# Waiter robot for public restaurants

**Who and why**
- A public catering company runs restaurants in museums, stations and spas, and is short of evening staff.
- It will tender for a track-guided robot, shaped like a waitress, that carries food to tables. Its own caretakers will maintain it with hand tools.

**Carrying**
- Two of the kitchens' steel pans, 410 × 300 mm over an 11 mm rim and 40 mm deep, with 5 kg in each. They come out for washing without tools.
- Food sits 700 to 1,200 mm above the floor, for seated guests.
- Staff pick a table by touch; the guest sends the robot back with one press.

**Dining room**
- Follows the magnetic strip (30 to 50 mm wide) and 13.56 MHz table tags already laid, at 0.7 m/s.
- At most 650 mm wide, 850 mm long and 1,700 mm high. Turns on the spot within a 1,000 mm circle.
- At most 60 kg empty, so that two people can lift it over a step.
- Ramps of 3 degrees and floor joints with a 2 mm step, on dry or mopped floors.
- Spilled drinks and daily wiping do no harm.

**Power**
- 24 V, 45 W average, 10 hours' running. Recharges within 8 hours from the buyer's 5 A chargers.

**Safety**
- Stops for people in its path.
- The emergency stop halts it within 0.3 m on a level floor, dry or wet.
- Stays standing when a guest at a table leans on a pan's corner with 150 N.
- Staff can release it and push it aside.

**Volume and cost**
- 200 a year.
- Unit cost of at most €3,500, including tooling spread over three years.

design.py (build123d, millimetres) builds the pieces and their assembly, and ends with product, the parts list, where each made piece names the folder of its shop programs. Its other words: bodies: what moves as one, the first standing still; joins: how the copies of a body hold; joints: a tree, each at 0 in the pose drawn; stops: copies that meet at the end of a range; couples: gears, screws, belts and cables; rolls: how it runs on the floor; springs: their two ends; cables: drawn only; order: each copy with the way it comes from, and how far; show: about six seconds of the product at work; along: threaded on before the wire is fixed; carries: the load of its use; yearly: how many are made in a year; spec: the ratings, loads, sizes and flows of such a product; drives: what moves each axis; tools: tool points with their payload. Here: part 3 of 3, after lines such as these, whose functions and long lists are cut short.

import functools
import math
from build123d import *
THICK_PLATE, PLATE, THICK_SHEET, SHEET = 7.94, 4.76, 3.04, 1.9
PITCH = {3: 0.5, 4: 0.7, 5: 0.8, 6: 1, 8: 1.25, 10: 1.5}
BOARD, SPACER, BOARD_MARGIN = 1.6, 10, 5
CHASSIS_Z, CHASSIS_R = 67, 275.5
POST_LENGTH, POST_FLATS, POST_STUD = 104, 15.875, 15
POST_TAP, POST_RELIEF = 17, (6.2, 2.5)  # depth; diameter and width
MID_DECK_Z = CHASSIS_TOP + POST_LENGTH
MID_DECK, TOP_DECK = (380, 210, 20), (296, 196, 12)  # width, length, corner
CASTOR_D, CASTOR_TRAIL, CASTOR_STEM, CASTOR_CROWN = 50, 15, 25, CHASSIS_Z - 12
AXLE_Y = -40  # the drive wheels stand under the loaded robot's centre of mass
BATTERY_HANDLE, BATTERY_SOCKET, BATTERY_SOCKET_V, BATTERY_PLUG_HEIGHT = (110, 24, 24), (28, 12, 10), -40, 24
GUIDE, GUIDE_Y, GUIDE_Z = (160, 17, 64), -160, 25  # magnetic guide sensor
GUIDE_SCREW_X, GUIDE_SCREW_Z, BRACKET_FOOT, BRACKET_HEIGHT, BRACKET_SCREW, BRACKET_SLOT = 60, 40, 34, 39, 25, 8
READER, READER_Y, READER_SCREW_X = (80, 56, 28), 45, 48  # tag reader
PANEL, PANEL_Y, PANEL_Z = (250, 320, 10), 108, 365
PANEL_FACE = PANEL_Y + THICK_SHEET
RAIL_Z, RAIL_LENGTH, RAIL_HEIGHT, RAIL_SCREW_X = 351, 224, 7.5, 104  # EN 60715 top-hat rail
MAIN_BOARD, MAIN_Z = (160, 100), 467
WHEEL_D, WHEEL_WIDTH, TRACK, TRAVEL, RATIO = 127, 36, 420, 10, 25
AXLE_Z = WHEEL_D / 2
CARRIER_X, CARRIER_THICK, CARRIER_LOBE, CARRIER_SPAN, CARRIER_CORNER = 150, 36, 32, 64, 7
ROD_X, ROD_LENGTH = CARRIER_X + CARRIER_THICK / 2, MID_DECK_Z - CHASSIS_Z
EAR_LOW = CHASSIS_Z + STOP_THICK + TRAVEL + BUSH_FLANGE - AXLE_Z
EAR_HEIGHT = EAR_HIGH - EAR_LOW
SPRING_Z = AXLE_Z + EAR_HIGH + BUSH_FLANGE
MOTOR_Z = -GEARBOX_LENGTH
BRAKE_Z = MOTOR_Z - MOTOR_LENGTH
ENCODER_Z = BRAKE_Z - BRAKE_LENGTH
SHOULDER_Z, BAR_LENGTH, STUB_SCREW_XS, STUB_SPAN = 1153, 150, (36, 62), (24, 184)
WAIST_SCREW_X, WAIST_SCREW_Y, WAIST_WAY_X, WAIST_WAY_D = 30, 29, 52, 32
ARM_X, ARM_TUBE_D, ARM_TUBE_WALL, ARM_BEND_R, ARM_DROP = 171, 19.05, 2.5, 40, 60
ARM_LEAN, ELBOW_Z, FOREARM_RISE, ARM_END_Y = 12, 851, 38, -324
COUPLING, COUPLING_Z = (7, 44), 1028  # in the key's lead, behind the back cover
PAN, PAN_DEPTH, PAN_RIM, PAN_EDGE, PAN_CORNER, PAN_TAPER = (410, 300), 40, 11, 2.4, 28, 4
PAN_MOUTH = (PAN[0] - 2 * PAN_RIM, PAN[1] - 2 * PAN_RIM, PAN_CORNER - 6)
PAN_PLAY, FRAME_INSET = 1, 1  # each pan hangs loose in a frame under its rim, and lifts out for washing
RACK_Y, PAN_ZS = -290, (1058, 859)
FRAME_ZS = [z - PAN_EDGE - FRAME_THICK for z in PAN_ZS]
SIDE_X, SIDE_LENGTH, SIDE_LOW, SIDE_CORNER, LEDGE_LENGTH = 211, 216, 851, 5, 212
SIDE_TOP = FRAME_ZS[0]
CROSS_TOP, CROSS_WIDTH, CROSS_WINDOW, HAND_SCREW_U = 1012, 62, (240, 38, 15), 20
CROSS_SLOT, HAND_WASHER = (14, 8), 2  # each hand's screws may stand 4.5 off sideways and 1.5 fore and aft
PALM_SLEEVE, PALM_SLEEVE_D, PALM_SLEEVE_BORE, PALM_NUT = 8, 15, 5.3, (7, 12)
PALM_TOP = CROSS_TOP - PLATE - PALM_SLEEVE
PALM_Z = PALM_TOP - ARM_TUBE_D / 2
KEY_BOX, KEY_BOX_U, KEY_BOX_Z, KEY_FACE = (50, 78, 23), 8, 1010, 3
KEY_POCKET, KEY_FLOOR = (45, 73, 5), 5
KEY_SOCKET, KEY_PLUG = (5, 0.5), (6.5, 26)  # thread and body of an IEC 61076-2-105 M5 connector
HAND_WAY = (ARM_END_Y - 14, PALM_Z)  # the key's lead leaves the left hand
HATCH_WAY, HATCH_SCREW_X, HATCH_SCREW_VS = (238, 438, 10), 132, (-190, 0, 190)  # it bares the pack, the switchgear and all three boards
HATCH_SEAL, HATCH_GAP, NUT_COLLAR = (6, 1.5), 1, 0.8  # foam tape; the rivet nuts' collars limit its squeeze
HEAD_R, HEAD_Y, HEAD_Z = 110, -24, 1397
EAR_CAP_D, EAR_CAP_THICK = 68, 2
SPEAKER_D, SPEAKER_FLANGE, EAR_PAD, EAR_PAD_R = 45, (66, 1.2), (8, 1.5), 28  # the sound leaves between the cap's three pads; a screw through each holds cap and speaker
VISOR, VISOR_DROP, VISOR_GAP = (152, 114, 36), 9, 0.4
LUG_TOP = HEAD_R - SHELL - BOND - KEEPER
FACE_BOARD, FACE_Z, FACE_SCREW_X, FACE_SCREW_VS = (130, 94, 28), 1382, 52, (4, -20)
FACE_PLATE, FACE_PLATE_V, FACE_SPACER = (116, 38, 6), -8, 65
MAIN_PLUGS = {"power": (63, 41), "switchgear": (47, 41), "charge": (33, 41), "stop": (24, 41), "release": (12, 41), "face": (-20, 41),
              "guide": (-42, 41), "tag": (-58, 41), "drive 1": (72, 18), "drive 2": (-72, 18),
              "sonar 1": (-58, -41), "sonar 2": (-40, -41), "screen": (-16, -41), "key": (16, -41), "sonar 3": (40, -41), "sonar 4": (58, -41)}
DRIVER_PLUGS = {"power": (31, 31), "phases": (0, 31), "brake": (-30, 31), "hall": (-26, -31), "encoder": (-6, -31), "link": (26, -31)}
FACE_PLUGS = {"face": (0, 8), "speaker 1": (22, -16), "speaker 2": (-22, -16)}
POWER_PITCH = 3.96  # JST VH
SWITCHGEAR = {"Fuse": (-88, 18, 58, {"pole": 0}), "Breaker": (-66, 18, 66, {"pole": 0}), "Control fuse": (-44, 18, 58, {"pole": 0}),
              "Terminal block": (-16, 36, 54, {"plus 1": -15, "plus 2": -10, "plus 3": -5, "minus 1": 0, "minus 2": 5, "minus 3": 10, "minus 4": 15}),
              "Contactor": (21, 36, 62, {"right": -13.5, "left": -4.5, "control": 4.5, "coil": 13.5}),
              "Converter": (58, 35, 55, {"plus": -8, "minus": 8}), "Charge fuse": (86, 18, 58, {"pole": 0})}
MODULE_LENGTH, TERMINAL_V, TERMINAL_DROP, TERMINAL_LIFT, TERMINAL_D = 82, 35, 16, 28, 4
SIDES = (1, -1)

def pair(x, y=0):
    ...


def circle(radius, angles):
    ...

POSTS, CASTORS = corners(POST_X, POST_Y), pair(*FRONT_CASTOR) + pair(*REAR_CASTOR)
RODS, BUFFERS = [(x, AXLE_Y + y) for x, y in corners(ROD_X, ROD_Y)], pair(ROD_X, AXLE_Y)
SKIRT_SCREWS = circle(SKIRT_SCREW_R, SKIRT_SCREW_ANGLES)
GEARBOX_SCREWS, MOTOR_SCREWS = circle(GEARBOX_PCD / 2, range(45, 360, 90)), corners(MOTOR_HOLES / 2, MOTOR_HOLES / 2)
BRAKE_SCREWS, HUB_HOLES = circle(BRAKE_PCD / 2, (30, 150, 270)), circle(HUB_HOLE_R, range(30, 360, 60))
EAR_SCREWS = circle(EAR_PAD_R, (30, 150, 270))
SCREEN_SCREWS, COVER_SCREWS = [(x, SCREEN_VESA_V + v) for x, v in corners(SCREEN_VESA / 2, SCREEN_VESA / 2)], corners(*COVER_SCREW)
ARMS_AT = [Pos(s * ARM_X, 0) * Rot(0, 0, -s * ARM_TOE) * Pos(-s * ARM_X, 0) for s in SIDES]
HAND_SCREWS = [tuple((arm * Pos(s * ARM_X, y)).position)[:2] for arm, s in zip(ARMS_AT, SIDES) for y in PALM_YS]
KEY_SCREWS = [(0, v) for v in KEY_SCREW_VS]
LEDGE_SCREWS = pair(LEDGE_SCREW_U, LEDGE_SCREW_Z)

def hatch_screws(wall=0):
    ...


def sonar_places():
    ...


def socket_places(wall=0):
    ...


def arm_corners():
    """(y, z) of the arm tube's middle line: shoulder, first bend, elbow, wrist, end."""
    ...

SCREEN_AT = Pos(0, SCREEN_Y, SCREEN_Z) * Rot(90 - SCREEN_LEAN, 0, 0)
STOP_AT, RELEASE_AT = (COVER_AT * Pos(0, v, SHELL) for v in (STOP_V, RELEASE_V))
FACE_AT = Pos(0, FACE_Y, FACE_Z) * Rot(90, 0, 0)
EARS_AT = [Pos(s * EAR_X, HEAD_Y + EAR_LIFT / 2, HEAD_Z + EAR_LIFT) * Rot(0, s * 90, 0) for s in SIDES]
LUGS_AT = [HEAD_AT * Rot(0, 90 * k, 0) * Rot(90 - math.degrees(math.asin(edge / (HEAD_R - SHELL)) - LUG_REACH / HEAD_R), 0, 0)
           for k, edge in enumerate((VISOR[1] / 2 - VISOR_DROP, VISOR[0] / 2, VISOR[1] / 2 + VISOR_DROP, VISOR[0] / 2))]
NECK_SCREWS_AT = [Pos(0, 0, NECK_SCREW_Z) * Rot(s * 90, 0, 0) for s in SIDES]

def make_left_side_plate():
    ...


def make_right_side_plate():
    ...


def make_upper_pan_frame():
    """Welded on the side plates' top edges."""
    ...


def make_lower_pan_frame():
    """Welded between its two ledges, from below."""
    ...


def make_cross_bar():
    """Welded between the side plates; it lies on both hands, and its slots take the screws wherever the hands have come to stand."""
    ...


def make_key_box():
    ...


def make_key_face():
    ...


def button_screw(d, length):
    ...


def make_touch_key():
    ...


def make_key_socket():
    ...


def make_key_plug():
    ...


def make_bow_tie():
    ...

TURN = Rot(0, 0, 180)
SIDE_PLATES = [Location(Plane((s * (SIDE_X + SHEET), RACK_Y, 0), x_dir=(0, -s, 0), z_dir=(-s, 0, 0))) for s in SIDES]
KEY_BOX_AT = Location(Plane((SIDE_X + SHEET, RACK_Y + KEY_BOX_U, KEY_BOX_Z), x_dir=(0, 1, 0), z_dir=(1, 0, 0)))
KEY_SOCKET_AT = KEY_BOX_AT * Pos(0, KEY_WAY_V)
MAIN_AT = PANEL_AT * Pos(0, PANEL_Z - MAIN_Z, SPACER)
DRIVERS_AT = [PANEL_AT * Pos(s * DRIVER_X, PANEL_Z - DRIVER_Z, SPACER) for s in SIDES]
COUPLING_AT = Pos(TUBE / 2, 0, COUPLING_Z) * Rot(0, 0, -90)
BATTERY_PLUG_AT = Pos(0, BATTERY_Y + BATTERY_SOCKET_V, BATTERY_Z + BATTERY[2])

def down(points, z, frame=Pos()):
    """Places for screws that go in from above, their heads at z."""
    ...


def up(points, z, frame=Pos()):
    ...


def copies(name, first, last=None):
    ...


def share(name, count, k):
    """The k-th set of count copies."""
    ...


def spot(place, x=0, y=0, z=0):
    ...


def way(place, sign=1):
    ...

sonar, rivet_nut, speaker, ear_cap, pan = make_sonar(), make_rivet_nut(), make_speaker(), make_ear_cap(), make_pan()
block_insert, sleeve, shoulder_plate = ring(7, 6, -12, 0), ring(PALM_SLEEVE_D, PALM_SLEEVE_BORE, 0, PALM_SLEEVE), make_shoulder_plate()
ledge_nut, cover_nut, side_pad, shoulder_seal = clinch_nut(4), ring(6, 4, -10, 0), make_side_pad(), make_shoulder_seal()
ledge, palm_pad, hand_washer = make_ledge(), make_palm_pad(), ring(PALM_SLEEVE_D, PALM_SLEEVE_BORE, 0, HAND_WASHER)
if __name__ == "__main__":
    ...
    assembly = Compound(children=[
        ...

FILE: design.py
        *[place * Pos(0, 0, SPEAKER_FLANGE[1] + EAR_PAD[1]) * ear_cap for place in EARS_AT],  # Ear cap
        *[place * button_screw(4, 16) for ear in EARS_AT for place in down(EAR_SCREWS, SPEAKER_FLANGE[1] + EAR_PAD[1] + EAR_CAP_THICK, ear)],  # Ear screw
        Pos() * make_bow_tie(),  # Bow tie-1

        Pos(0, RACK_Y, CROSS_TOP - PLATE) * make_cross_bar(),  # Cross bar-1
        *[place * sleeve for place in down(HAND_SCREWS, PALM_TOP)],  # Palm sleeve
        *[arm * Pos(s * ARM_X, RACK_Y, PALM_TOP) * palm_pad for arm, s in zip(ARMS_AT, SIDES)],  # Palm pad
        *[place * hand_washer for place in down(HAND_SCREWS, CROSS_TOP)],  # Hand washer
        *[place * button_screw(5, 25) for place in down(HAND_SCREWS, CROSS_TOP + HAND_WASHER)],  # Hand screw
        SIDE_PLATES[0] * make_left_side_plate(),  # Left side plate-1
        SIDE_PLATES[1] * make_right_side_plate(),  # Right side plate-1
        Pos(0, RACK_Y, FRAME_ZS[0]) * make_upper_pan_frame(),  # Upper pan frame-1
        Pos(0, RACK_Y, FRAME_ZS[1]) * make_lower_pan_frame(),  # Lower pan frame-1
        *[side * Pos(0, 0, SHEET) * ledge for side in SIDE_PLATES],  # Ledge
        *[place * ledge_nut for side in SIDE_PLATES for place in down(LEDGE_SCREWS, 2 * SHEET, side)],  # Ledge nut
        *[place * button_screw(4, 6) for side in SIDE_PLATES for place in up(LEDGE_SCREWS, 0, side)],  # Ledge screw
        KEY_BOX_AT * make_key_box(),  # Key box-1
        *[place * button_screw(3, 6) for place in up(KEY_SCREWS, -SHEET, KEY_BOX_AT)],  # Key box screw
        KEY_SOCKET_AT * make_key_socket(),  # Key socket-1
        KEY_SOCKET_AT * make_key_plug(),  # Key plug-1
        KEY_BOX_AT * Pos(0, 0, KEY_BOX[2]) * make_key_face(),  # Key face-1
        KEY_BOX_AT * Pos(0, 0, KEY_BOX[2]) * make_touch_key(),  # Touch key-1
        *[Pos(0, RACK_Y, z) * pan for z in PAN_ZS],  # Pan
    ])


# ================================================================ the product's tables
UP, DOWN, FRONT, BACK = [0, 0, 1], [0, 0, -1], [0, -1, 0], [0, 1, 0]
HANDS = (("left", 1, 1), ("right", 2, -1))  # name, number of its copies, side
WHITE, STEEL, STAINLESS = "#f2f2ee paint", "mild steel S235", "stainless steel 304"
GREY, RED = "dark grey paint", "#c4161c paint"


def made(material, finish, *names, **more):
    return {name: {"folder": name.lower().replace(" ", "_"), "material": material, "finish": finish, **more} for name in names}


def bought(title, finish, **parts):
    """parts: each piece of the unit with its grams, or its grams and threads."""
    return {name.replace("_", " "): {"bought": title, "finish": finish, **({"grams": v[0], "threads": v[1]} if isinstance(v, tuple) else {"grams": v})}
            for name, v in parts.items()}


def thread(d, z0, z1, at=((0, 0),), male=False, pitch=None, frame=Pos()):
    return [{"male": male, "d": d, "pitch": pitch or PITCH[d], "from": spot(frame, x, y, z0), "to": spot(frame, x, y, z1)} for x, y in at]

STANDARD = {"ISO4762 M3x6": ["Board screw", "Face screw"], "ISO4762 M3x20": ["Brake screw"], "ISO4762 M4x6": ["Rail screw"],
            "ISO4762 M4x8": ["Bracket screw", "Sensor screw", "Reader screw", "Face plate screw"], "ISO4762 M4x10": ["Screen screw"], "ISO4762 M4x12": ["Motor screw"],
            "ISO4762 M5x10": ["Strap screw", "Waist screw", "Rod foot screw", "Panel screw"], "ISO4762 M5x35": ["Gearbox screw"],
            "ISO4762 M6x12": ["Buffer screw", "Shoulder screw"], "ISO4762 M6x16": ["Wheel screw", "Foot screw"], "ISO4762 M6x20": ["Skirt screw"], "ISO4762 M8x20": ["Post screw"],
            "ISO4026 M5x8": ["Yoke screw"], "CLINCH M6": ["Foot nut"], "ISO7040 M8": ["Deck nut"], "ISO7040 M10": ["Castor nut"],
            "INSERT M6x12": ["Block insert"], "MAGNET 5x2": ["Magnet"], "BEARING 6805": ["Bearing inner ring", "Bearing outer ring"]}
# Every screw without a lock nut in the base, the drives, the shoulders and the hands is set with medium threadlocker.

PIECES = {
    **made(STEEL, WHITE, "Chassis", "Base rim"),
    **made(STEEL, GREY, "Top deck", "Battery tray", "Battery strap", "Column foot", "Column", "Waist plate", "Neck tube", "Shoulder plate",
           "Nut strip", "Panel"),
    **made("structural steel S355", GREY, "Shoulder bar", "Arm stub", "Arm tube"),
    **made(STEEL, "zinc steel", "End washer", "Rod foot"),
    **made("free-cutting steel 11SMnPb30", "zinc steel", "Post", threads=thread(8, POST_LENGTH + POST_STUD, POST_LENGTH + POST_RELIEF[1], male=True) + thread(8, 0, POST_TAP)),
    **made("hardened shaft steel", "steel", "Guide rod"),
    **made("steel C45", "blackened steel", "Wheel shaft"),
    **made("spring steel", "blackened steel", "Spring"),
    **made("aluminium 5052-H32", "aluminium", "Middle deck", "Sensor bracket", "Face plate", "Neck yoke"),
    **made("aluminium 6061-T6", "aluminium", "Wheel carrier", "Wheel hub", "Key box"),
    **made(STAINLESS, "stainless steel", "Left side plate", "Right side plate", "Upper pan frame", "Lower pan frame", "Ledge", "Cross bar"),
    **made("rubber NR", "black rubber", "Tyre", "Stop washer"),
    **made("foam", "black foam", "Battery pad", "Side pad"),
    **made("foam", "white foam", "Waist seal", "Shoulder seal", "Palm pad"),  # closed-cell
    **made("FR4", "green plastic", "Main board", "Driver board"),
    **made("FR4", "#1a10a0 plastic", "Face board"),
    **made("ABS", WHITE, "Skirt front", "Skirt back", "Hatch", "Left arm outer", "Left arm inner", "Right arm outer", "Right arm inner"),
    **made("ABS", "white plastic", "Seam rib"),
    **made("ABS", RED, "Back cover"),
    **made("PA12", "white plastic", "Skirt block", "Visor lug"),
    **made("PA6", WHITE, "Head"),
    **made("PA6", RED, "Torso"),
    **made("acrylic", "#1c0cb4 clear", "Visor"),
    **made("acrylic", "#d4d4f0 plastic", "Ear cap"),
    **made("acrylic", "#34345c plastic", "Key face"),
    **{name: {"bought": title} for title, names in STANDARD.items() for name in names},
    **{name: {"bought": title, "finish": "stainless steel"} for name, title in
       (("Ledge screw", "ISO7380 M4x6"), ("Key box screw", "ISO7380 M3x6"), ("Hatch screw", "ISO7380 M4x12"), ("Cover screw", "ISO7380 M4x12"),
        ("Hand screw", "ISO7380 M5x25"), ("Ear screw", "ISO7380 M4x16"))},
    "Ledge nut": {"bought": "CLINCH M4", "material": "stainless steel 17-4PH", "finish": "hardened stainless steel"},  # the precipitation-hardened type, for stainless sheet
    "Neck screw": {"bought": "ISO7380 M4x12", "finish": "blackened steel"},
    **bought("flanged button head socket screw M6 x 12, ISO 7380-2", "zinc steel", **{name: (4, thread(6, -12, 0, male=True)) for name in ("Rod_head_screw", "Rod_end_screw")}),
    **bought("swivel castor 50 mm with ball race, M10 stem, 400 N", "zinc steel", Castor_stem=(55, thread(10, CHASSIS_Z + CASTOR_STEM, CHASSIS_Z, male=True)), Castor_fork=65),
    **bought("swivel castor 50 mm with ball race, M10 stem, 400 N", "grey plastic", Castor_wheel=38),
    **bought("PVC edge trim, U-profile 9 high, for sheet of 2 to 3", "white plastic", Skid_strip=50),
    **bought("flanged sintered bronze bush 1/2 x 5/8 x 5/8 inch", "bronze", Bush=11),
    **bought("rubber buffer 25 x 25 with M6 insert", "black rubber", Buffer=(22, thread(6, 0, -11))),
    **bought("parallel key DIN 6885 A 6x6x18", "steel", Wheel_key=5),
    **bought("planetary gearbox, 60 frame, two stages, 25:1, greased and sealed", "steel", Gearbox_output=210, Gearbox_sun=50,
             Gearbox_case=(560, thread(5, 0, -10, GEARBOX_SCREWS) + thread(4, MOTOR_Z, MOTOR_Z + 10, MOTOR_SCREWS))),
    **bought("brushless motor NEMA 23, 24 V 60 W, 0.19 N m at 3000 rpm, with Hall sensors", "black paint", Motor_rotor=150,
             Motor_stator=(450, thread(3, BRAKE_Z, BRAKE_Z + 7, BRAKE_SCREWS))),
    **bought("spring-applied brake 24 V 3 W, 0.08 N m", "zinc steel", Brake_body=170, Brake_disc=20),
    **bought("two-channel encoder kit 5 V, 500 lines", "black plastic", Encoder_body=25, Encoder_disc=4),
    **bought("lithium-ion battery pack 24 V 25 Ah with protection board, thermistor, 30 A fuse, handle and socket", "#1f5fbf plastic", Battery=3800),
    **bought("keyed, latching, touch-proof plug, four poles, 30 A", "yellow plastic", Battery_plug=18),
    **bought("magnetic guide sensor, 16 points, 12 V", "black plastic", Guide_sensor=(220, thread(4, 0, -10, pair(GUIDE_SCREW_X, GUIDE_SCREW_Z - GUIDE_Z), frame=Location(Plane.XZ.offset(GUIDE[1] / 2))))),
    **bought("RFID tag reader 13.56 MHz for mounting on metal, 12 V", "black plastic", Tag_reader=90),
    **bought("hexagon spacer M3x10, male and female", "brass", Spacer=(2, thread(3, -6, 0, male=True) + thread(3, SPACER, SPACER - 7))),
    **bought("hexagon spacer M3x65, male and female", "brass", Face_spacer=(13, thread(3, -6, 0, male=True) + thread(3, FACE_SPACER, FACE_SPACER - 7))),
    **bought("spacer sleeve 15 x 5.3 x 8", "zinc steel", Palm_sleeve=10),
    **bought("thick washer DIN 7349 M5, 15 x 5.3 x 2", "stainless steel", Hand_washer=2.5),
    **bought("top-hat rail EN 60715 35 x 7.5", "zinc steel", DIN_rail=73),
    **bought("DIN rail fuse holder with 20 A fuse 10 x 38", "light grey plastic", Fuse=60),
    **bought("DIN rail fuse holder with 8 A fuse 10 x 38", "light grey plastic", Charge_fuse=60),
    **bought("DIN rail fuse holder with 1 A fuse 10 x 38", "light grey plastic", Control_fuse=60),
    **bought("DIN rail circuit breaker 16 A DC", "light grey plastic", Breaker=110),
    **bought("DIN rail distribution terminal block, two poles, 40 A", "grey plastic", Terminal_block=90),
    **bought("DIN rail contactor, three poles, 25 A DC, coil 12 V 2 W", "light grey plastic", Contactor=230),
    **bought("DIN rail DC converter 24 V to 12 V 60 W", "dark grey plastic", Converter=200),
    **bought("ultrasonic sensor 40 kHz 5 V, angled face, keyed barrel, snap-in with sprung clips for walls of 2 to 4", "black plastic", Ultrasonic_sensor=14),
    **bought("key switch 19 mm, 24 V 16 A", "chrome", Key_switch=(45, thread(19, -20, 0, male=True, pitch=1))),
    **bought("charging socket 19 mm, three recessed contacts, 10 A", "chrome", Charging_socket=(22, thread(19, -16, 0, male=True, pitch=1))),
    **bought("panel nut M19x1", "chrome", **{name: (4, thread(19, 0, 3, pitch=1)) for name in ("Panel_nut", "Release_button_nut")}),
    **bought("push button 19 mm, momentary, normally open, 24 V 2 A", "chrome", Release_button=(20, thread(19, -14, 0, male=True, pitch=1))),
    **bought("flat-head rivet nut M4", "zinc steel", Rivet_nut=(1.5, thread(4, NUT_COLLAR, -10))),
    **bought("flush rivet nut M4", "zinc steel", **{name: (1.5, thread(4, 0, -10)) for name in ("Cover_nut", "Ear_nut")}),
    **bought("self-adhesive closed-cell foam tape 6 x 1.5", "black foam", Hatch_seal=2),
    **bought("flush rivet nut M5", "zinc steel", Palm_nut=(2, thread(5, 0, -PALM_NUT[1]))),
    **bought("steel disc 5 x 0.5", "blackened steel", Keeper=0.1),
    **bought("latching emergency stop button 22 mm, normally closed", "red plastic", Stop_button=(55, thread(22, -16, 0, male=True, pitch=1))),
    **bought("panel nut M22x1", "black plastic", Stop_button_nut=(3, thread(22, 0, 6, pitch=1))),
    **bought("7 inch touch screen panel 12 V 5 W, VESA 75", "#18181a plastic", Screen=(430, thread(4, 0, 8, SCREEN_SCREWS))),
    **bought("7 inch touch screen panel 12 V 5 W, VESA 75", "#4c5670 plastic", Screen_glass=30),
    **bought("speaker 45 mm 8 ohm 2 W, with a drilled 66 mm flange and gasket", "black plastic", Speaker=40),
    **bought("plastic spacer 8 x 1.5 for M4", "white plastic", Ear_pad=0.1),
    **bought("capacitive touch key module 5 V with blue lamp", "blue plastic", Touch_key=8),
    **bought("M5 panel socket, four poles", "nickel", Key_socket=(2, [t for z in ((KEY_FLOOR, 0), (-6, -2)) for t in thread(KEY_SOCKET[0], *z, male=True, pitch=KEY_SOCKET[1])])),
    **bought("M5 plug, four poles", "black plastic", Key_plug=(3, thread(KEY_SOCKET[0], -2, -7, pitch=KEY_SOCKET[1]))),
    **bought("M5 in-line coupling, four poles, in a self-adhesive clip", "black plastic", Key_coupling=7),
    **bought("rubber grommet for a 32 mm hole", "black rubber", Waist_grommet=2),
    **bought("satin bow tie on an elastic band", "#e8742c fabric", Bow_tie=12),
    **bought("deep-drawn catering pan 410 x 300 x 40, polished stainless steel 304", "chrome", Pan=850),
}
for name, material in (("Bow tie", "fabric"), ("Buffer", "rubber"), ("Waist grommet", "rubber"), ("Hatch seal", "foam"), ("Skid strip", "PVC")):
    PIECES[name]["material"] = material

BODIES, JOINTS, STOPS, COUPLES, DRIVEN, SPRINGS, JOINS = {"frame": ["Chassis-1"]}, [], [], [], [], [], []
for hand, k, s in HANDS:
    one = lambda *names: [f"{name}-{k}" for name in names]
    axle = {"type": "hinge", "on": f"{hand} carrier", "at": [s * TRACK / 2, AXLE_Y, AXLE_Z], "axis": [1, 0, 0]}
    BODIES[f"{hand} carrier"] = [*one("Wheel carrier", "Gearbox case", "Motor stator", "Brake body", "Encoder body"), *share("Bush", 4, k),
                                 *share("Bearing outer ring", 2, k), *share("Gearbox screw", 4, k), *share("Motor screw", 4, k), *share("Brake screw", 3, k)]
    BODIES[f"{hand} wheel"] = [*one("Wheel shaft", "Gearbox output", "Wheel key", "Wheel hub", "Tyre", "End washer", "Wheel screw"), *share("Bearing inner ring", 2, k)]
    BODIES[f"{hand} rotor"] = one("Motor rotor", "Gearbox sun", "Brake disc", "Encoder disc")
    JOINTS += [{"name": f"{hand} suspension", "type": "slide", "on": "frame", "moves": f"{hand} carrier", "at": [s * ROD_X, AXLE_Y, AXLE_Z + EAR_LOW + EAR_HEIGHT / 2],
                "axis": UP, "range": [-TRAVEL, TRAVEL]},
               {"name": f"{hand} wheel", "moves": f"{hand} wheel", **axle}, {"name": f"{hand} rotor", "moves": f"{hand} rotor", **axle}]
    STOPS += [{"joint": f"{hand} suspension", "at": TRAVEL, "between": one("Wheel carrier", "Buffer")},
              {"joint": f"{hand} suspension", "at": -TRAVEL, "between": [f"Bush-{4 * k}", f"Stop washer-{2 * k}"]}]
    COUPLES.append({"follows": f"{hand} rotor", "drive": f"{hand} wheel", "ratio": RATIO, "between": one("Gearbox sun", "Gearbox output"), "unit": True})
    DRIVEN.append({"joint": f"{hand} wheel", "by": one("Motor stator", "Motor rotor"), "rated": 4, "peak": 6, "speed": 720, "brake": True})
    SPRINGS += [{"copy": name, "from": ["frame", [x, y, MID_DECK_Z]], "to": [f"{hand} carrier", [x, y, SPRING_Z]]} for name, (x, y) in zip(share("Spring", 2, k), RODS[2 * k - 2:])]
    JOINS += [[name, f"Wheel carrier-{k}", "press"] for name in share("Bush", 4, k)]
    JOINS += [[name, f"Wheel shaft-{k}", "press"] for name in share("Bearing inner ring", 2, k)]
    JOINS += [[name, f"Motor rotor-{k}", "press"] for name in one("Gearbox sun", "Brake disc", "Encoder disc")]
    JOINS += [[*one("Tyre", "Wheel hub"), "glue"], [*one("Arm stub", "Arm tube"), "weld"], [*one("Arm stub", "Shoulder plate"), "weld"], [*one("Arm stub", "Nut strip"), "weld"],
              *[[name, f"Arm tube-{k}", "crimp"] for name in share("Palm nut", 2, k)], ["Cross bar-1", f"{hand.title()} side plate-1", "weld"],
              ["Upper pan frame-1", f"{hand.title()} side plate-1", "weld"], ["Lower pan frame-1", f"Ledge-{k}", "weld"], [f"Shoulder seal-{k}", "Torso-1", "glue"],
              *[[name, "Head-1", "crimp"] for name in share("Ear nut", 3, k)],
              [f"Seam rib-{k}", "Skirt front-1", "glue"], [f"Seam rib-{k}", "Skirt back-1", "glue"],
              [f"{hand.title()} arm outer-1", f"{hand.title()} arm inner-1", "glue"], [f"{hand.title()} arm inner-1", f"Shoulder plate-{k}", "glue"]]
for k, (x, y) in enumerate(CASTORS, 1):
    BODIES[f"castor {k} fork"], BODIES[f"castor {k} wheel"] = [f"Castor fork-{k}"], [f"Castor wheel-{k}"]
    JOINTS += [{"name": f"castor {k} swivel", "type": "hinge", "on": "frame", "moves": f"castor {k} fork", "at": [x, y, CASTOR_CROWN + 2], "axis": UP},
               {"name": f"castor {k} wheel", "type": "hinge", "on": f"castor {k} fork", "moves": f"castor {k} wheel", "at": [x, y + CASTOR_TRAIL, CASTOR_D / 2], "axis": [1, 0, 0]}]
    JOINS += [[f"Skirt block-{k}", "Skirt back-1" if k < 3 else "Skirt front-1", "glue"],
              [f"Block insert-{k}", f"Skirt block-{k}", "press"],  # melted in with its knurl
              [f"Ultrasonic sensor-{k}", "Skirt front-1", "snap"], [f"Stop washer-{k}", f"Rod foot-{k}", "glue"],
              [f"Foot nut-{k}", "Top deck-1", "press"], [f"Ledge nut-{k}", "Ledge-1" if k < 3 else "Ledge-2", "press"], [f"Cover nut-{k}", "Torso-1", "crimp"],
              [f"Side pad-{k}", "Battery tray-1" if k < 3 else "Battery strap-1", "glue"],
              [f"Visor lug-{k}", "Head-1", "glue"], [f"Magnet-{k}", f"Visor lug-{k}", "glue"], [f"Keeper-{k}", "Visor-1", "glue"], [f"Keeper-{k}", f"Magnet-{k}", "magnet"]]
# The welds are fillets, MIG on the frame and TIG on the rack. Shells, ribs, blocks and lugs are bonded with a methacrylate that fills gaps to 3 mm
# (nylon is primed first). The blocks are bonded while screwed to a jig that holds the skirt by its outside.
JOINS += [["Base rim-1", "Chassis-1", "weld"], *[[name, "Column-1", "weld"] for name in ("Column foot-1", "Waist plate-1", "Shoulder bar-1")],
          ["Neck tube-1", "Shoulder bar-1", "weld"], ["Skirt front-1", "Skirt back-1", "glue"], ["Bow tie-1", "Head-1", "tie"],
          ["Screen glass-1", "Screen-1", "glue"], ["Battery pad-1", "Battery strap-1", "glue"], ["Touch key-1", "Key face-1", "glue"], ["Key face-1", "Key box-1", "glue"],
          ["Key coupling-1", "Column-1", "glue"], ["Waist grommet-1", "Waist plate-1", "snap"], ["Battery plug-1", "Battery-1", "snap"],
          ["Skid strip-1", "Base rim-1", "glue"], ["Waist seal-1", "Torso-1", "glue"], ["Hatch seal-1", "Skirt back-1", "glue"],
          ["Pan-1", "Upper pan frame-1", "rests"], ["Pan-2", "Lower pan frame-1", "rests"],
          *[[name, "Skirt back-1", "crimp"] for name in copies("Rivet nut", 1, 2 * len(HATCH_SCREW_VS))],
          *[[f"{name}-1", "DIN rail-1", "snap"] for name in SWITCHGEAR]]


def put(names, start=None, travel=40, **more):
    return {"put": [names] if isinstance(names, str) else names, **({"from": start, "travel": travel} if start else {}), **more}


def group(name, *steps):
    return {"group": name, "steps": list(steps)}


def drive_steps(hand, k, s):
    out, inward = [s, 0, 0], [-s, 0, 0]
    one = lambda *names: [f"{name}-{k}" for name in names]
    bearing = lambda n: [f"Bearing inner ring-{n}", f"Bearing outer ring-{n}"]
    return [group(f"{hand} shaft", put(one("Wheel shaft")), put(bearing(2 * k - 1), inward), put(bearing(2 * k), out, 60)),
            group(f"{hand} wheel", put(one("Wheel hub")), put(one("Tyre"), out, 50)),
            group(f"{hand} drive", put(one("Wheel carrier")), put(share("Bush", 4, k)[::2], UP), put(share("Bush", 4, k)[1::2], DOWN, 70),
                  put(f"@{hand} shaft", inward, 80), put(one("Gearbox case", "Gearbox output", "Gearbox sun"), inward), put(share("Gearbox screw", 4, k), out, 80),
                  put(one("Motor stator", "Motor rotor"), inward), put(share("Motor screw", 4, k), inward, 100), put(one("Brake body", "Brake disc"), inward),
                  put(one("Encoder body", "Encoder disc"), inward), put(share("Brake screw", 3, k), inward), put(one("Wheel key"), [0, s, 0], 70),
                  put(f"@{hand} wheel", out), put(one("End washer"), out), put(one("Wheel screw"), out)),
            put(share("Spring", 2, k), DOWN, 170), put(f"@{hand} drive", DOWN, 170),
            *[step for n in (2 * k - 1, 2 * k) for step in (group(f"foot {n}", put(f"Rod foot-{n}"), put(f"Stop washer-{n}", UP)), put(f"@foot {n}", DOWN, 80))],
            put(share("Rod end screw", 2, k), DOWN, 80), put(share("Rod foot screw", 4, k), DOWN, 80)]


def arm_steps(hand, k, s):
    return [group(f"{hand} arm", put(f"Arm stub-{k}"), put(f"Nut strip-{k}", [-s, 0, 0], 60), put(f"Arm tube-{k}", DOWN), put(f"Shoulder plate-{k}", UP, 50),
                  put(share("Palm nut", 2, k), UP),
                  put(f"{hand.title()} arm inner-1", [-s, 0, 0], 160), put(f"{hand.title()} arm outer-1", [s, 0, 0])),
            put(f"@{hand} arm", [s, 0, 0], 280)]


def each(name, places, sign=1, travel=40):
    """One step for each copy, along its own axis."""
    return [put(f"{name}-{k}", way(place, sign), travel) for k, place in enumerate(places, 1)]


REAR_SOCKETS, REAR_SCREWS = [TURN * place for place in socket_places()], [TURN * place for place in hatch_screws()]
THROUGH_HATCH = [[0, 0, 22], [0, 200, 0]]
FRONT_RAISED = {"at": [0, RACK_Y + PAN[1] / 2, PAN_ZS[1] - PAN_EDGE], "axis": [1, 0, 0], "angle": -12}
ORDER = [
    put("Chassis-1"), put("Base rim-1", DOWN), put("Skid strip-1", DOWN),
    put("Tag reader-1", DOWN, 70), put(copies("Reader screw", 1, 2), DOWN, 70),
    group("guide", put("Sensor bracket-1"), put("Guide sensor-1", BACK), put(copies("Sensor screw", 1, 2), FRONT)), put("@guide", DOWN, 100),
    put(copies("Bracket screw", 1, 2), DOWN, 70),
    *[put([f"Castor {part}-{k}" for part in ("stem", "fork", "wheel")], DOWN, 90) for k in range(1, 5)], put(copies("Castor nut", 1, 4), UP),
    put(copies("Post", 1, 4), UP), put(copies("Post screw", 1, 4), DOWN, 80),
    group("middle deck", put("Middle deck-1"), put(copies("Buffer", 1, 2), DOWN), put(copies("Buffer screw", 1, 2), UP),
          put(copies("Guide rod", 1, 4), DOWN), put(copies("Rod head screw", 1, 4), UP)),
    put("@middle deck", UP, 150), put(copies("Post", 5, 8), UP),
    *drive_steps(*HANDS[0]), *drive_steps(*HANDS[1]),
    group("top deck", put("Top deck-1"), put(copies("Foot nut", 1, 4), DOWN)), put("@top deck", UP), put(copies("Deck nut", 1, 4), UP, 100),
    group("column", put("Column foot-1"), put("Column-1", UP), put("Waist plate-1", UP, 320), put("Shoulder bar-1", UP), put("Neck tube-1", UP),
          put("Waist grommet-1", UP), put("Key coupling-1", [1, 0, 0], 90)),
    put("@column", UP, 100), put(copies("Foot screw", 1, 4), UP, 100),
    group("panel", put("Panel-1"), put(copies("Spacer", 1, 14), BACK), put([*copies("Driver board", 1, 2), "Main board-1"], BACK), put(copies("Board screw", 1, 14), BACK),
          put("DIN rail-1", BACK), put(copies("Rail screw", 1, 2), BACK), *[put(f"{name}-1", BACK, 90) for name in SWITCHGEAR]),
    put("@panel", BACK, 200), put(copies("Panel screw", 1, 4), BACK, 200),
    group("skirt", put("Skirt front-1"), put(copies("Seam rib", 1, 2), BACK), put("Skirt back-1", BACK),
          *[step for k, (x, y) in enumerate(SKIRT_SCREWS, 1) for step in (
              group(f"block {k}", put(f"Skirt block-{k}"), put(f"Block insert-{k}", DOWN)), put(f"@block {k}", path=[[-x / 10, -y / 10, 0], [0, 0, -50]]))],
          *each("Ultrasonic sensor", sonar_places()), *each("Rivet nut", REAR_SCREWS), put("Hatch seal-1", BACK, 180),
          put("Key switch-1", way(REAR_SOCKETS[0]), 50), put("Charging socket-1", way(REAR_SOCKETS[1])), *each("Panel nut", REAR_SOCKETS, -1)),
    put("@skirt", UP, 1260), put(copies("Skirt screw", 1, 4), DOWN, 80),
    group("torso", put("Torso-1"), put("Waist seal-1", DOWN), *[put(f"Shoulder seal-{k}", [s, 0, 0]) for _, k, s in HANDS], put(copies("Cover nut", 1, 4), BACK),
          put(["Screen-1", "Screen glass-1"], way(SCREEN_AT)), put(copies("Screen screw", 1, 4), way(SCREEN_AT, -1), 260)),
    put("@torso", UP, 580), put(copies("Waist screw", 1, 4), UP, 420),
    *arm_steps(*HANDS[0]), *arm_steps(*HANDS[1]), put(copies("Shoulder screw", 1, 4), UP, 70),
    # The shoulder screws stay finger-tight until the rack sits square on the hands; then they are tightened, and the hand screws last.
    put(copies("Palm pad", 1, 2), UP), put(copies("Palm sleeve", 1, 4), UP),
    group("rack", put("Cross bar-1"), *[put(f"{hand.title()} side plate-1", [s, 0, 0]) for hand, _, s in HANDS], put("Upper pan frame-1", UP),
          group("lower frame", put("Lower pan frame-1"), *[put(f"Ledge-{k}", [s, 0, 0]) for _, k, s in HANDS],
                *[put(share("Ledge nut", 2, k), [-s, 0, 0]) for _, k, s in HANDS]), put("@lower frame", DOWN),
          *[put(share("Ledge screw", 2, k), [s, 0, 0]) for _, k, s in HANDS],
          group("key", put("Key face-1"), put("Touch key-1", [-1, 0, 0]), put("Key box-1", [-1, 0, 0]), put("Key socket-1", [-1, 0, 0])), put("@key", [1, 0, 0]),
          put(copies("Key box screw", 1, 2), [-1, 0, 0]), put("Key plug-1", [-1, 0, 0])),
    put("@rack", path=[[0, 0, 2], [0, -300, 0]]), put(copies("Hand washer", 1, 4), UP, 70), put(copies("Hand screw", 1, 4), UP, 80),
    group("cover", put("Back cover-1"), put(["Stop button-1", "Release button-1"], BACK, 50), put(["Stop button nut-1", "Release button nut-1"], FRONT, 50)),
    put("@cover", BACK, 80), put(copies("Cover screw", 1, 4), BACK),
    group("head", put("Head-1"), *[put(share("Ear nut", 3, k), [s, 0, 0]) for _, k, s in HANDS],
          *[step for k, place in enumerate(LUGS_AT, 1) for step in (
              group(f"lug {k}", put(f"Visor lug-{k}"), put(f"Magnet-{k}", way(place))), put(f"@lug {k}", path=[way(place, -LUG_TOP), [0, -170, 0]]))]),
    put("Neck yoke-1", UP, 170), put("Yoke screw-1", [-1, 0, 0]), put("@head", UP, 200), *each("Neck screw", NECK_SCREWS_AT),
    put("Face plate-1", FRONT, 130), put(copies("Face plate screw", 1, 2), FRONT, 130), put(copies("Face spacer", 1, 4), FRONT, 130),
    put("Face board-1", path=[[0, -2, 0], [0, 0, HEAD_Z - VISOR_DROP - FACE_Z], [0, -70, 0]]), put(copies("Face screw", 1, 4), FRONT, 70),
    group("visor", put("Visor-1"), *each("Keeper", LUGS_AT, -1)), put("@visor", FRONT, 80),
    *each("Speaker", EARS_AT), *[put(share("Ear pad", 3, k), [s, 0, 0]) for _, k, s in HANDS], *each("Ear cap", EARS_AT),
    *[put(share("Ear screw", 3, k), [s, 0, 0]) for _, k, s in HANDS],
    put("Bow tie-1", in_place="tied"),
    put("Pan-2", turn=FRONT_RAISED, path=[[0, -320, 110]]), put("Pan-1", UP, 60),
    group("tray", put("Battery tray-1"), put(copies("Side pad", 1, 2), UP)), put("@tray", path=THROUGH_HATCH), put("Battery-1", path=THROUGH_HATCH),
    group("strap", put("Battery strap-1"), put("Battery pad-1", DOWN, 120), put(copies("Side pad", 3, 4), DOWN)), put("@strap", path=[[0, 0, 120], THROUGH_HATCH[1]]),
    put(copies("Strap screw", 1, 2), UP, 400), put("Battery plug-1", path=[[0, 0, 30], THROUGH_HATCH[1]]),
    put("Hatch-1", BACK, 200), *each("Hatch screw", REAR_SCREWS),
]


def run(corners, radius, body="frame"):
    """Points and headings of a lead that takes each corner in an arc."""
    corners = [Vector(*p) for p in corners]
    headings = [(b - a).normalized() for a, b in zip(corners, corners[1:])]
    points = [(corners[0], headings[0])]
    for corner, before, after in zip(corners[1:], headings, headings[1:]):
        angle = math.radians(before.get_angle(after))
        inward, start, steps = (after - before * before.dot(after)).normalized(), corner - before * radius * math.tan(angle / 2), math.ceil(angle / 0.8)
        for c, s in circle(1, [math.degrees(angle * k / steps) for k in range(steps + 1)]):
            points.append((start + (before * s + inward * (1 - c)) * radius, before * c + inward * s))
    points.append((corners[-1], headings[-1]))
    return [[body, [round(v, 2) for v in p], [round(v, 3) for v in heading]] for p, heading in points]


def lead(d, colour, *corners, start=()):
    return {"d": d, "finish": f"{colour} rubber", "through": [*start, *run(corners, 3.6 * d)]}


ABOVE, BELOW = 1, -1
WIRING_Y, OVER_PANEL = PANEL_FACE + RAIL_HEIGHT + TERMINAL_LIFT, PANEL_Z + PANEL[1] / 2 + 16


def plug(board, place, out=0, pin=0):
    """On a board's plug, and straight out from it to the plane of the wiring, or so much further."""
    x, y, z = spot(board, place[0] + pin * POWER_PITCH, place[1], BOARD)
    return [(x, y, z), (x, WIRING_Y + out, z)]


def main(name, out=0, pin=0):
    return plug(MAIN_AT, MAIN_PLUGS[name], out, pin)


def terminal(name, pole, side, reach=54):
    """In a module's upper or lower terminal, and straight out from it to so far from the rail's middle."""
    middle, _, _, places = SWITCHGEAR[name]
    return [(middle + places[pole], WIRING_Y, RAIL_Z + side * v) for v in (TERMINAL_V, reach)]


def wire(colour, start, end, *between):
    return lead(3, colour, *start, *between, *end[::-1])


def lane(x, out, *heights):
    """Up or down beside the switchgear."""
    return [(x, WIRING_Y + out, z) for z in heights]


def behind(place, depth, x=0, bend=28):
    """At the tail of a part in a shell, and clear of it."""
    return [spot(place, x, 0, -depth), spot(place, x, 0, -depth - bend)]


def battery(x, height):
    """Out of the pack's plug and up between the drivers."""
    start = spot(BATTERY_PLUG_AT, x, 0, BATTERY_PLUG_HEIGHT)
    return [start, (*start[:2], height)]


def trunk(name, out, x, y, height):
    """From the main board over the panel, and up beside the column through the waist's grommet."""
    start = main(name, out)
    return [*start, (*start[1][:2], OVER_PANEL + 6), (WAIST_WAY_X + x, y, 633), (WAIST_WAY_X + x, y, height)]


def floor_lead(name, out, x, *corners):
    """From a sensor under the chassis, up in front of the decks and round the panel's side."""
    end, front, side = main(name, out), -MID_DECK[1] / 2 - 8, -PANEL[0] / 2 - out
    return lead(4, "grey", *corners, (x, front, 160), (x, front, 323), (side, 60, end[0][2]), (side, *end[1][1:]), *end[::-1])


def drive_leads(hand, k, s):
    board = DRIVERS_AT[k - 1]
    link, socket = main(f"drive {k}"), plug(board, DRIVER_PLUGS["link"])
    leads = [wire("red", terminal("Terminal block", f"plus {4 - k}", ABOVE, 58 - 4 * s), terminal("Contactor", hand, ABOVE, 58 - 4 * s)),
             wire("red", terminal("Contactor", hand, BELOW, 80), plug(board, DRIVER_PLUGS["power"], pin=-0.5)),
             wire("black", terminal("Terminal block", f"minus {4 - k}", BELOW, 80), plug(board, DRIVER_PLUGS["power"], pin=0.5)),
             lead(4, "grey", *link, *lane(s * 118, 0, link[0][2], socket[0][2]), *socket[::-1])]
    # each motor lead loops back under the middle deck and rises beside the pack
    for name, d, colour, along, rise, loop, side, out in (("phases", 5, "black", BRAKE_Z + 11, 32.5, 128, 100, 5), ("hall", 4, "grey", BRAKE_Z + 21, 32.5, 135, 114, 12),
                                                          ("encoder", 4, "grey", ENCODER_Z - 8, 25, 141, 106, 7), ("brake", 3, "black", BRAKE_Z - 7, 28, 147, 110, 16)):
        x, end, back = s * (CARRIER_X + along), plug(board, DRIVER_PLUGS[name], out), MID_DECK[1] / 2
        riding = run([(x, AXLE_Y, AXLE_Z + rise), (x, AXLE_Y, loop - 20), (x, AXLE_Y + 20, loop)], 3.6 * d, f"{hand} carrier")
        leads.append(lead(d, colour, (x, back - 20, loop), (x, back, loop), (s * side, back, loop), *lane(s * side, out, loop, end[0][2]), *end[::-1], start=riding))
    return leads


def arm_lead():
    """Bought with both its plugs, and tied along the left arm's tube before the shells are bonded: from the coupling under the stub to the key's socket."""
    beside = lambda y, z: spot(ARMS_AT[0], ARM_X - ARM_TUBE_D / 2 - 1.7, y, z)
    (_, top), *bends, _ = arm_corners()
    start, under, tail = spot(COUPLING_AT, 0, COUPLING[0] / 2 + 2, COUPLING[1] / 2), top - 1.7, spot(KEY_SOCKET_AT, 0, 0, -KEY_PLUG[1])
    through = run([start, (*start[:2], under - 50), (BAR_LENGTH / 2 + 30, 0, under), beside(0, under), beside(0, top - 20)], 10.8)
    through += run([beside(0, top - 30), *[beside(*corner) for corner in bends], beside(ARM_END_Y + 20, PALM_Z)], ARM_BEND_R)
    out = spot(ARMS_AT[0], ARM_X + 30, *HAND_WAY)
    return lead(3, "grey", beside(ARM_END_Y + 2, PALM_Z), beside(*HAND_WAY), out, (out[0], *tail[1:]), tail, start=through)


# Rails
#   24 V, 16 A: battery > its plug > 20 A fuse > breaker > key switch > terminal block. Charging, 5 A: socket > 8 A fuse > the plug's charge poles.
#   24 V drive, 5 A peak each: terminal block > the contactor's poles "left" and "right" > a 7 A fuse on each driver > its bridge, with a clamp diode.
#   24 V pack, 1 A, live with the key off: breaker > control fuse > main board, which measures it for the charge gauge and the low-battery warning.
#   24 V control, 0.4 A: control fuse > the contactor's pole "control" > main board > each driver's brake and its 12 V and 5 V. No motor can feed this rail.
#   12 V, 5 A: converter > main board, which makes 5 V (3 A) and 3.3 V (0.8 A), and shifts the levels between the two.
# Loads and inputs; a lead that ends in a plug has one core for each pin
#   each motor, 3.1 A and 4.6 A peak: its driver's bridge, lead "phases"; its Hall sensors: driver inputs, "hall"
#   each brake, 0.13 A: its driver's brake output, "brake"; each encoder: driver inputs, "encoder"; each driver: a serial port of the main board, "link"
#   stop button: in series with the contactor's coil (A1 above, A2 below), "stop". Pressed, it cuts the bridges, their gate supply and the brakes, which close.
#   guide sensor, tag reader, four sonars, screen, face board, touch key and the charger's third pin: main board, each by the plug of its name
#   two speakers: plugs on the face board, through its lead. Rack, left arm and head each unplug; no lead runs inside a tube.
# The leads are tied to the decks, the panel and the column, and two in one terminal share a twin ferrule; ties and ferrules aren't drawn
CABLES = [
    wire("red", battery(-9, RAIL_Z - 62), terminal("Fuse", "pole", BELOW, 62)),
    wire("black", battery(-3, 253), terminal("Terminal block", "minus 1", BELOW, 70)),
    wire("red", terminal("Fuse", "pole", ABOVE), terminal("Breaker", "pole", ABOVE)),
    wire("red", terminal("Breaker", "pole", BELOW, 58), behind(REAR_SOCKETS[0], 36, 3), *lane(-106, 8, RAIL_Z - 58, 503)),
    wire("red", terminal("Terminal block", "plus 1", ABOVE, 66), behind(REAR_SOCKETS[0], 36, -3), *lane(-100, 8, RAIL_Z + 66, 503)),
    wire("red", terminal("Breaker", "pole", BELOW), terminal("Control fuse", "pole", BELOW)),
    wire("red", terminal("Control fuse", "pole", ABOVE, 58), terminal("Contactor", "control", ABOVE, 58)),
    wire("red", terminal("Control fuse", "pole", ABOVE, 70), main("switchgear", pin=-1.5), (10, WIRING_Y, RAIL_Z + 70)),
    wire("orange", terminal("Contactor", "control", BELOW, 58), main("switchgear", 12, 0.5), *lane(108, 12, RAIL_Z - 58, MAIN_Z - MAIN_PLUGS["switchgear"][1])),
    wire("blue", terminal("Contactor", "coil", ABOVE), main("switchgear", pin=-0.5)),
    wire("blue", terminal("Contactor", "coil", BELOW), main("switchgear", 8, 1.5), *lane(104, 8, RAIL_Z - 54, MAIN_Z - MAIN_PLUGS["switchgear"][1])),
    wire("red", terminal("Terminal block", "plus 1", BELOW, 66), terminal("Converter", "plus", BELOW, 66)),
    wire("black", terminal("Terminal block", "minus 4", BELOW, 62), terminal("Converter", "minus", BELOW, 62)),
    wire("red", terminal("Converter", "plus", ABOVE, 48), main("power", pin=-0.5)),
    wire("black", terminal("Converter", "minus", ABOVE, 48), main("power", pin=0.5)),
    wire("red", battery(9, RAIL_Z - 74), terminal("Charge fuse", "pole", BELOW, 74)),
    wire("red", terminal("Charge fuse", "pole", ABOVE, 160), behind(REAR_SOCKETS[1], 22, 4, 40)),
    wire("black", battery(3, RAIL_Z - 78), behind(REAR_SOCKETS[1], 22, -4, 40), *lane(100, 4, RAIL_Z - 78, 503)),
    wire("grey", main("charge", 4), behind(REAR_SOCKETS[1], 22, 0, 40), *lane(MAIN_PLUGS["charge"][0], 4, OVER_PANEL - 10)),
    lead(4, "grey", *trunk("stop", 4, 6, 4, 983), (40, 28, 1023), spot(STOP_AT, 40, 0, -30), spot(STOP_AT, 10, 0, -30)),
    lead(4, "grey", *trunk("release", 4, 0, 9, 923), spot(RELEASE_AT, 36, 30, -20), spot(RELEASE_AT, 36, 0, -20), spot(RELEASE_AT, 7, 0, -20)),
    lead(5, "black", *trunk("screen", 4, -6, -6, 933), (30, -42, 1003), (0, -36, 1068), *behind(SCREEN_AT, 8, 0, 36)[::-1]),
    lead(5, "grey", *trunk("face", 10, 4, -6, 1043), (50, 26, 1113), (50, 26, 1178), (28, 0, 1228), (28, 0, 1303), (0, -48, 1343),
         spot(FACE_AT, *FACE_PLUGS["face"], -33), spot(FACE_AT, *FACE_PLUGS["face"])),
    *[lead(3, "black", *behind(EARS_AT[k - 1], 18, 0, 60), spot(FACE_AT, s * 22, 24, -26), spot(FACE_AT, *FACE_PLUGS[f"speaker {k}"], -26), spot(FACE_AT, *FACE_PLUGS[f"speaker {k}"]))
      for _, k, s in HANDS],
    lead(3, "grey", *trunk("key", 0, -8, 4, 883), *[spot(COUPLING_AT, 0, COUPLING[0] / 2 + 2, -COUPLING[1] / 2 - drop) for drop in (30, 0)]),
    arm_lead(),
    lead(3, "grey", spot(KEY_SOCKET_AT, 0, 0, KEY_FLOOR), spot(KEY_SOCKET_AT, 0, 0, KEY_BOX[2] - 6)),
    floor_lead("guide", 14, -104, (-8, GUIDE_Y, GUIDE_Z + GUIDE[2]), (-8, GUIDE_Y, 112)),
    floor_lead("tag", 8, -98, (0, READER_Y - READER[1] / 2, CHASSIS_Z - 9), (0, AXLE_Y + 20, CHASSIS_Z - 9), (0, AXLE_Y + 20, 150)),
    *[lead(4, "black", *main(f"sonar {k}"), *lane(MAIN_PLUGS[f"sonar {k}"][0], 0, OVER_PANEL), (MAIN_PLUGS[f"sonar {k}"][0], 30, OVER_PANEL), *behind(place, 22)[::-1])
      for k, place in enumerate(sonar_places(), 1)],
    *drive_leads(*HANDS[0]), *drive_leads(*HANDS[1]),
]

product = {
    "name": "Restaurant waiter robot",
    "yearly": 200,
    "pieces": PIECES,
    "bodies": BODIES,
    "joins": JOINS,
    "joints": JOINTS,
    "stops": STOPS,
    "couples": COUPLES,
    "drives": DRIVEN,
    "springs": SPRINGS,
    "rolls": {"along": FRONT, "wheels": [[f"{hand} wheel", f"Tyre-{k}"] for hand, k, _ in HANDS] + [[f"castor {k} wheel", f"Castor wheel-{k}"] for k in range(1, 5)]},
    "tools": [{"on": f"Pan-{k}", "at": [0, RACK_Y, z - PAN_DEPTH], "payload_kg": 5} for k, z in enumerate(PAN_ZS, 1)],
    "carries": [{"on": ["Pan-1"], "newtons": 50}, {"on": ["Pan-2"], "newtons": 50}],
    "cables": CABLES,
    "order": ORDER,
    "show": [{"light": True, "seconds": 0.5}, {"move": {"roll": 900}, "seconds": 2.5}, {"move": {f"{hand} suspension": 4 for hand, _, _ in HANDS}, "seconds": 0.3},
             {"move": {**{f"{hand} suspension": 0 for hand, _, _ in HANDS}, **{f"castor {k} swivel": 180 for k in range(1, 5)}}, "seconds": 0.7},
             {"move": {"roll": 0}, "seconds": 2.5}],
    "spec": {"size": [580, 730, 1507], "grams": 54000,
             "volts": 24, "watts": 45, "run_hours": 10, "mates": [["Torso-1", "VESA 75"]],
             "loads": [{"joint": f"{hand} wheel", "newton_metres": 6} for hand, _, _ in HANDS]
             + [{"on": "Left side plate-1", "newtons": 150, "way": DOWN, "at": [SIDE_X, RACK_Y - SIDE_LENGTH / 2, SIDE_TOP]}]  # a guest leans on the rack's corner
             + [{"on": f"{name} pan frame-1", "newtons": 150, "way": DOWN, "at": [PAN_MOUTH[0] / 2 - PAN_PLAY, RACK_Y - PAN_MOUTH[1] / 2 + PAN_PLAY, z - PAN_EDGE]}
                for name, z in zip(("Upper", "Lower"), PAN_ZS)]},  # or on a pan's front corner
}
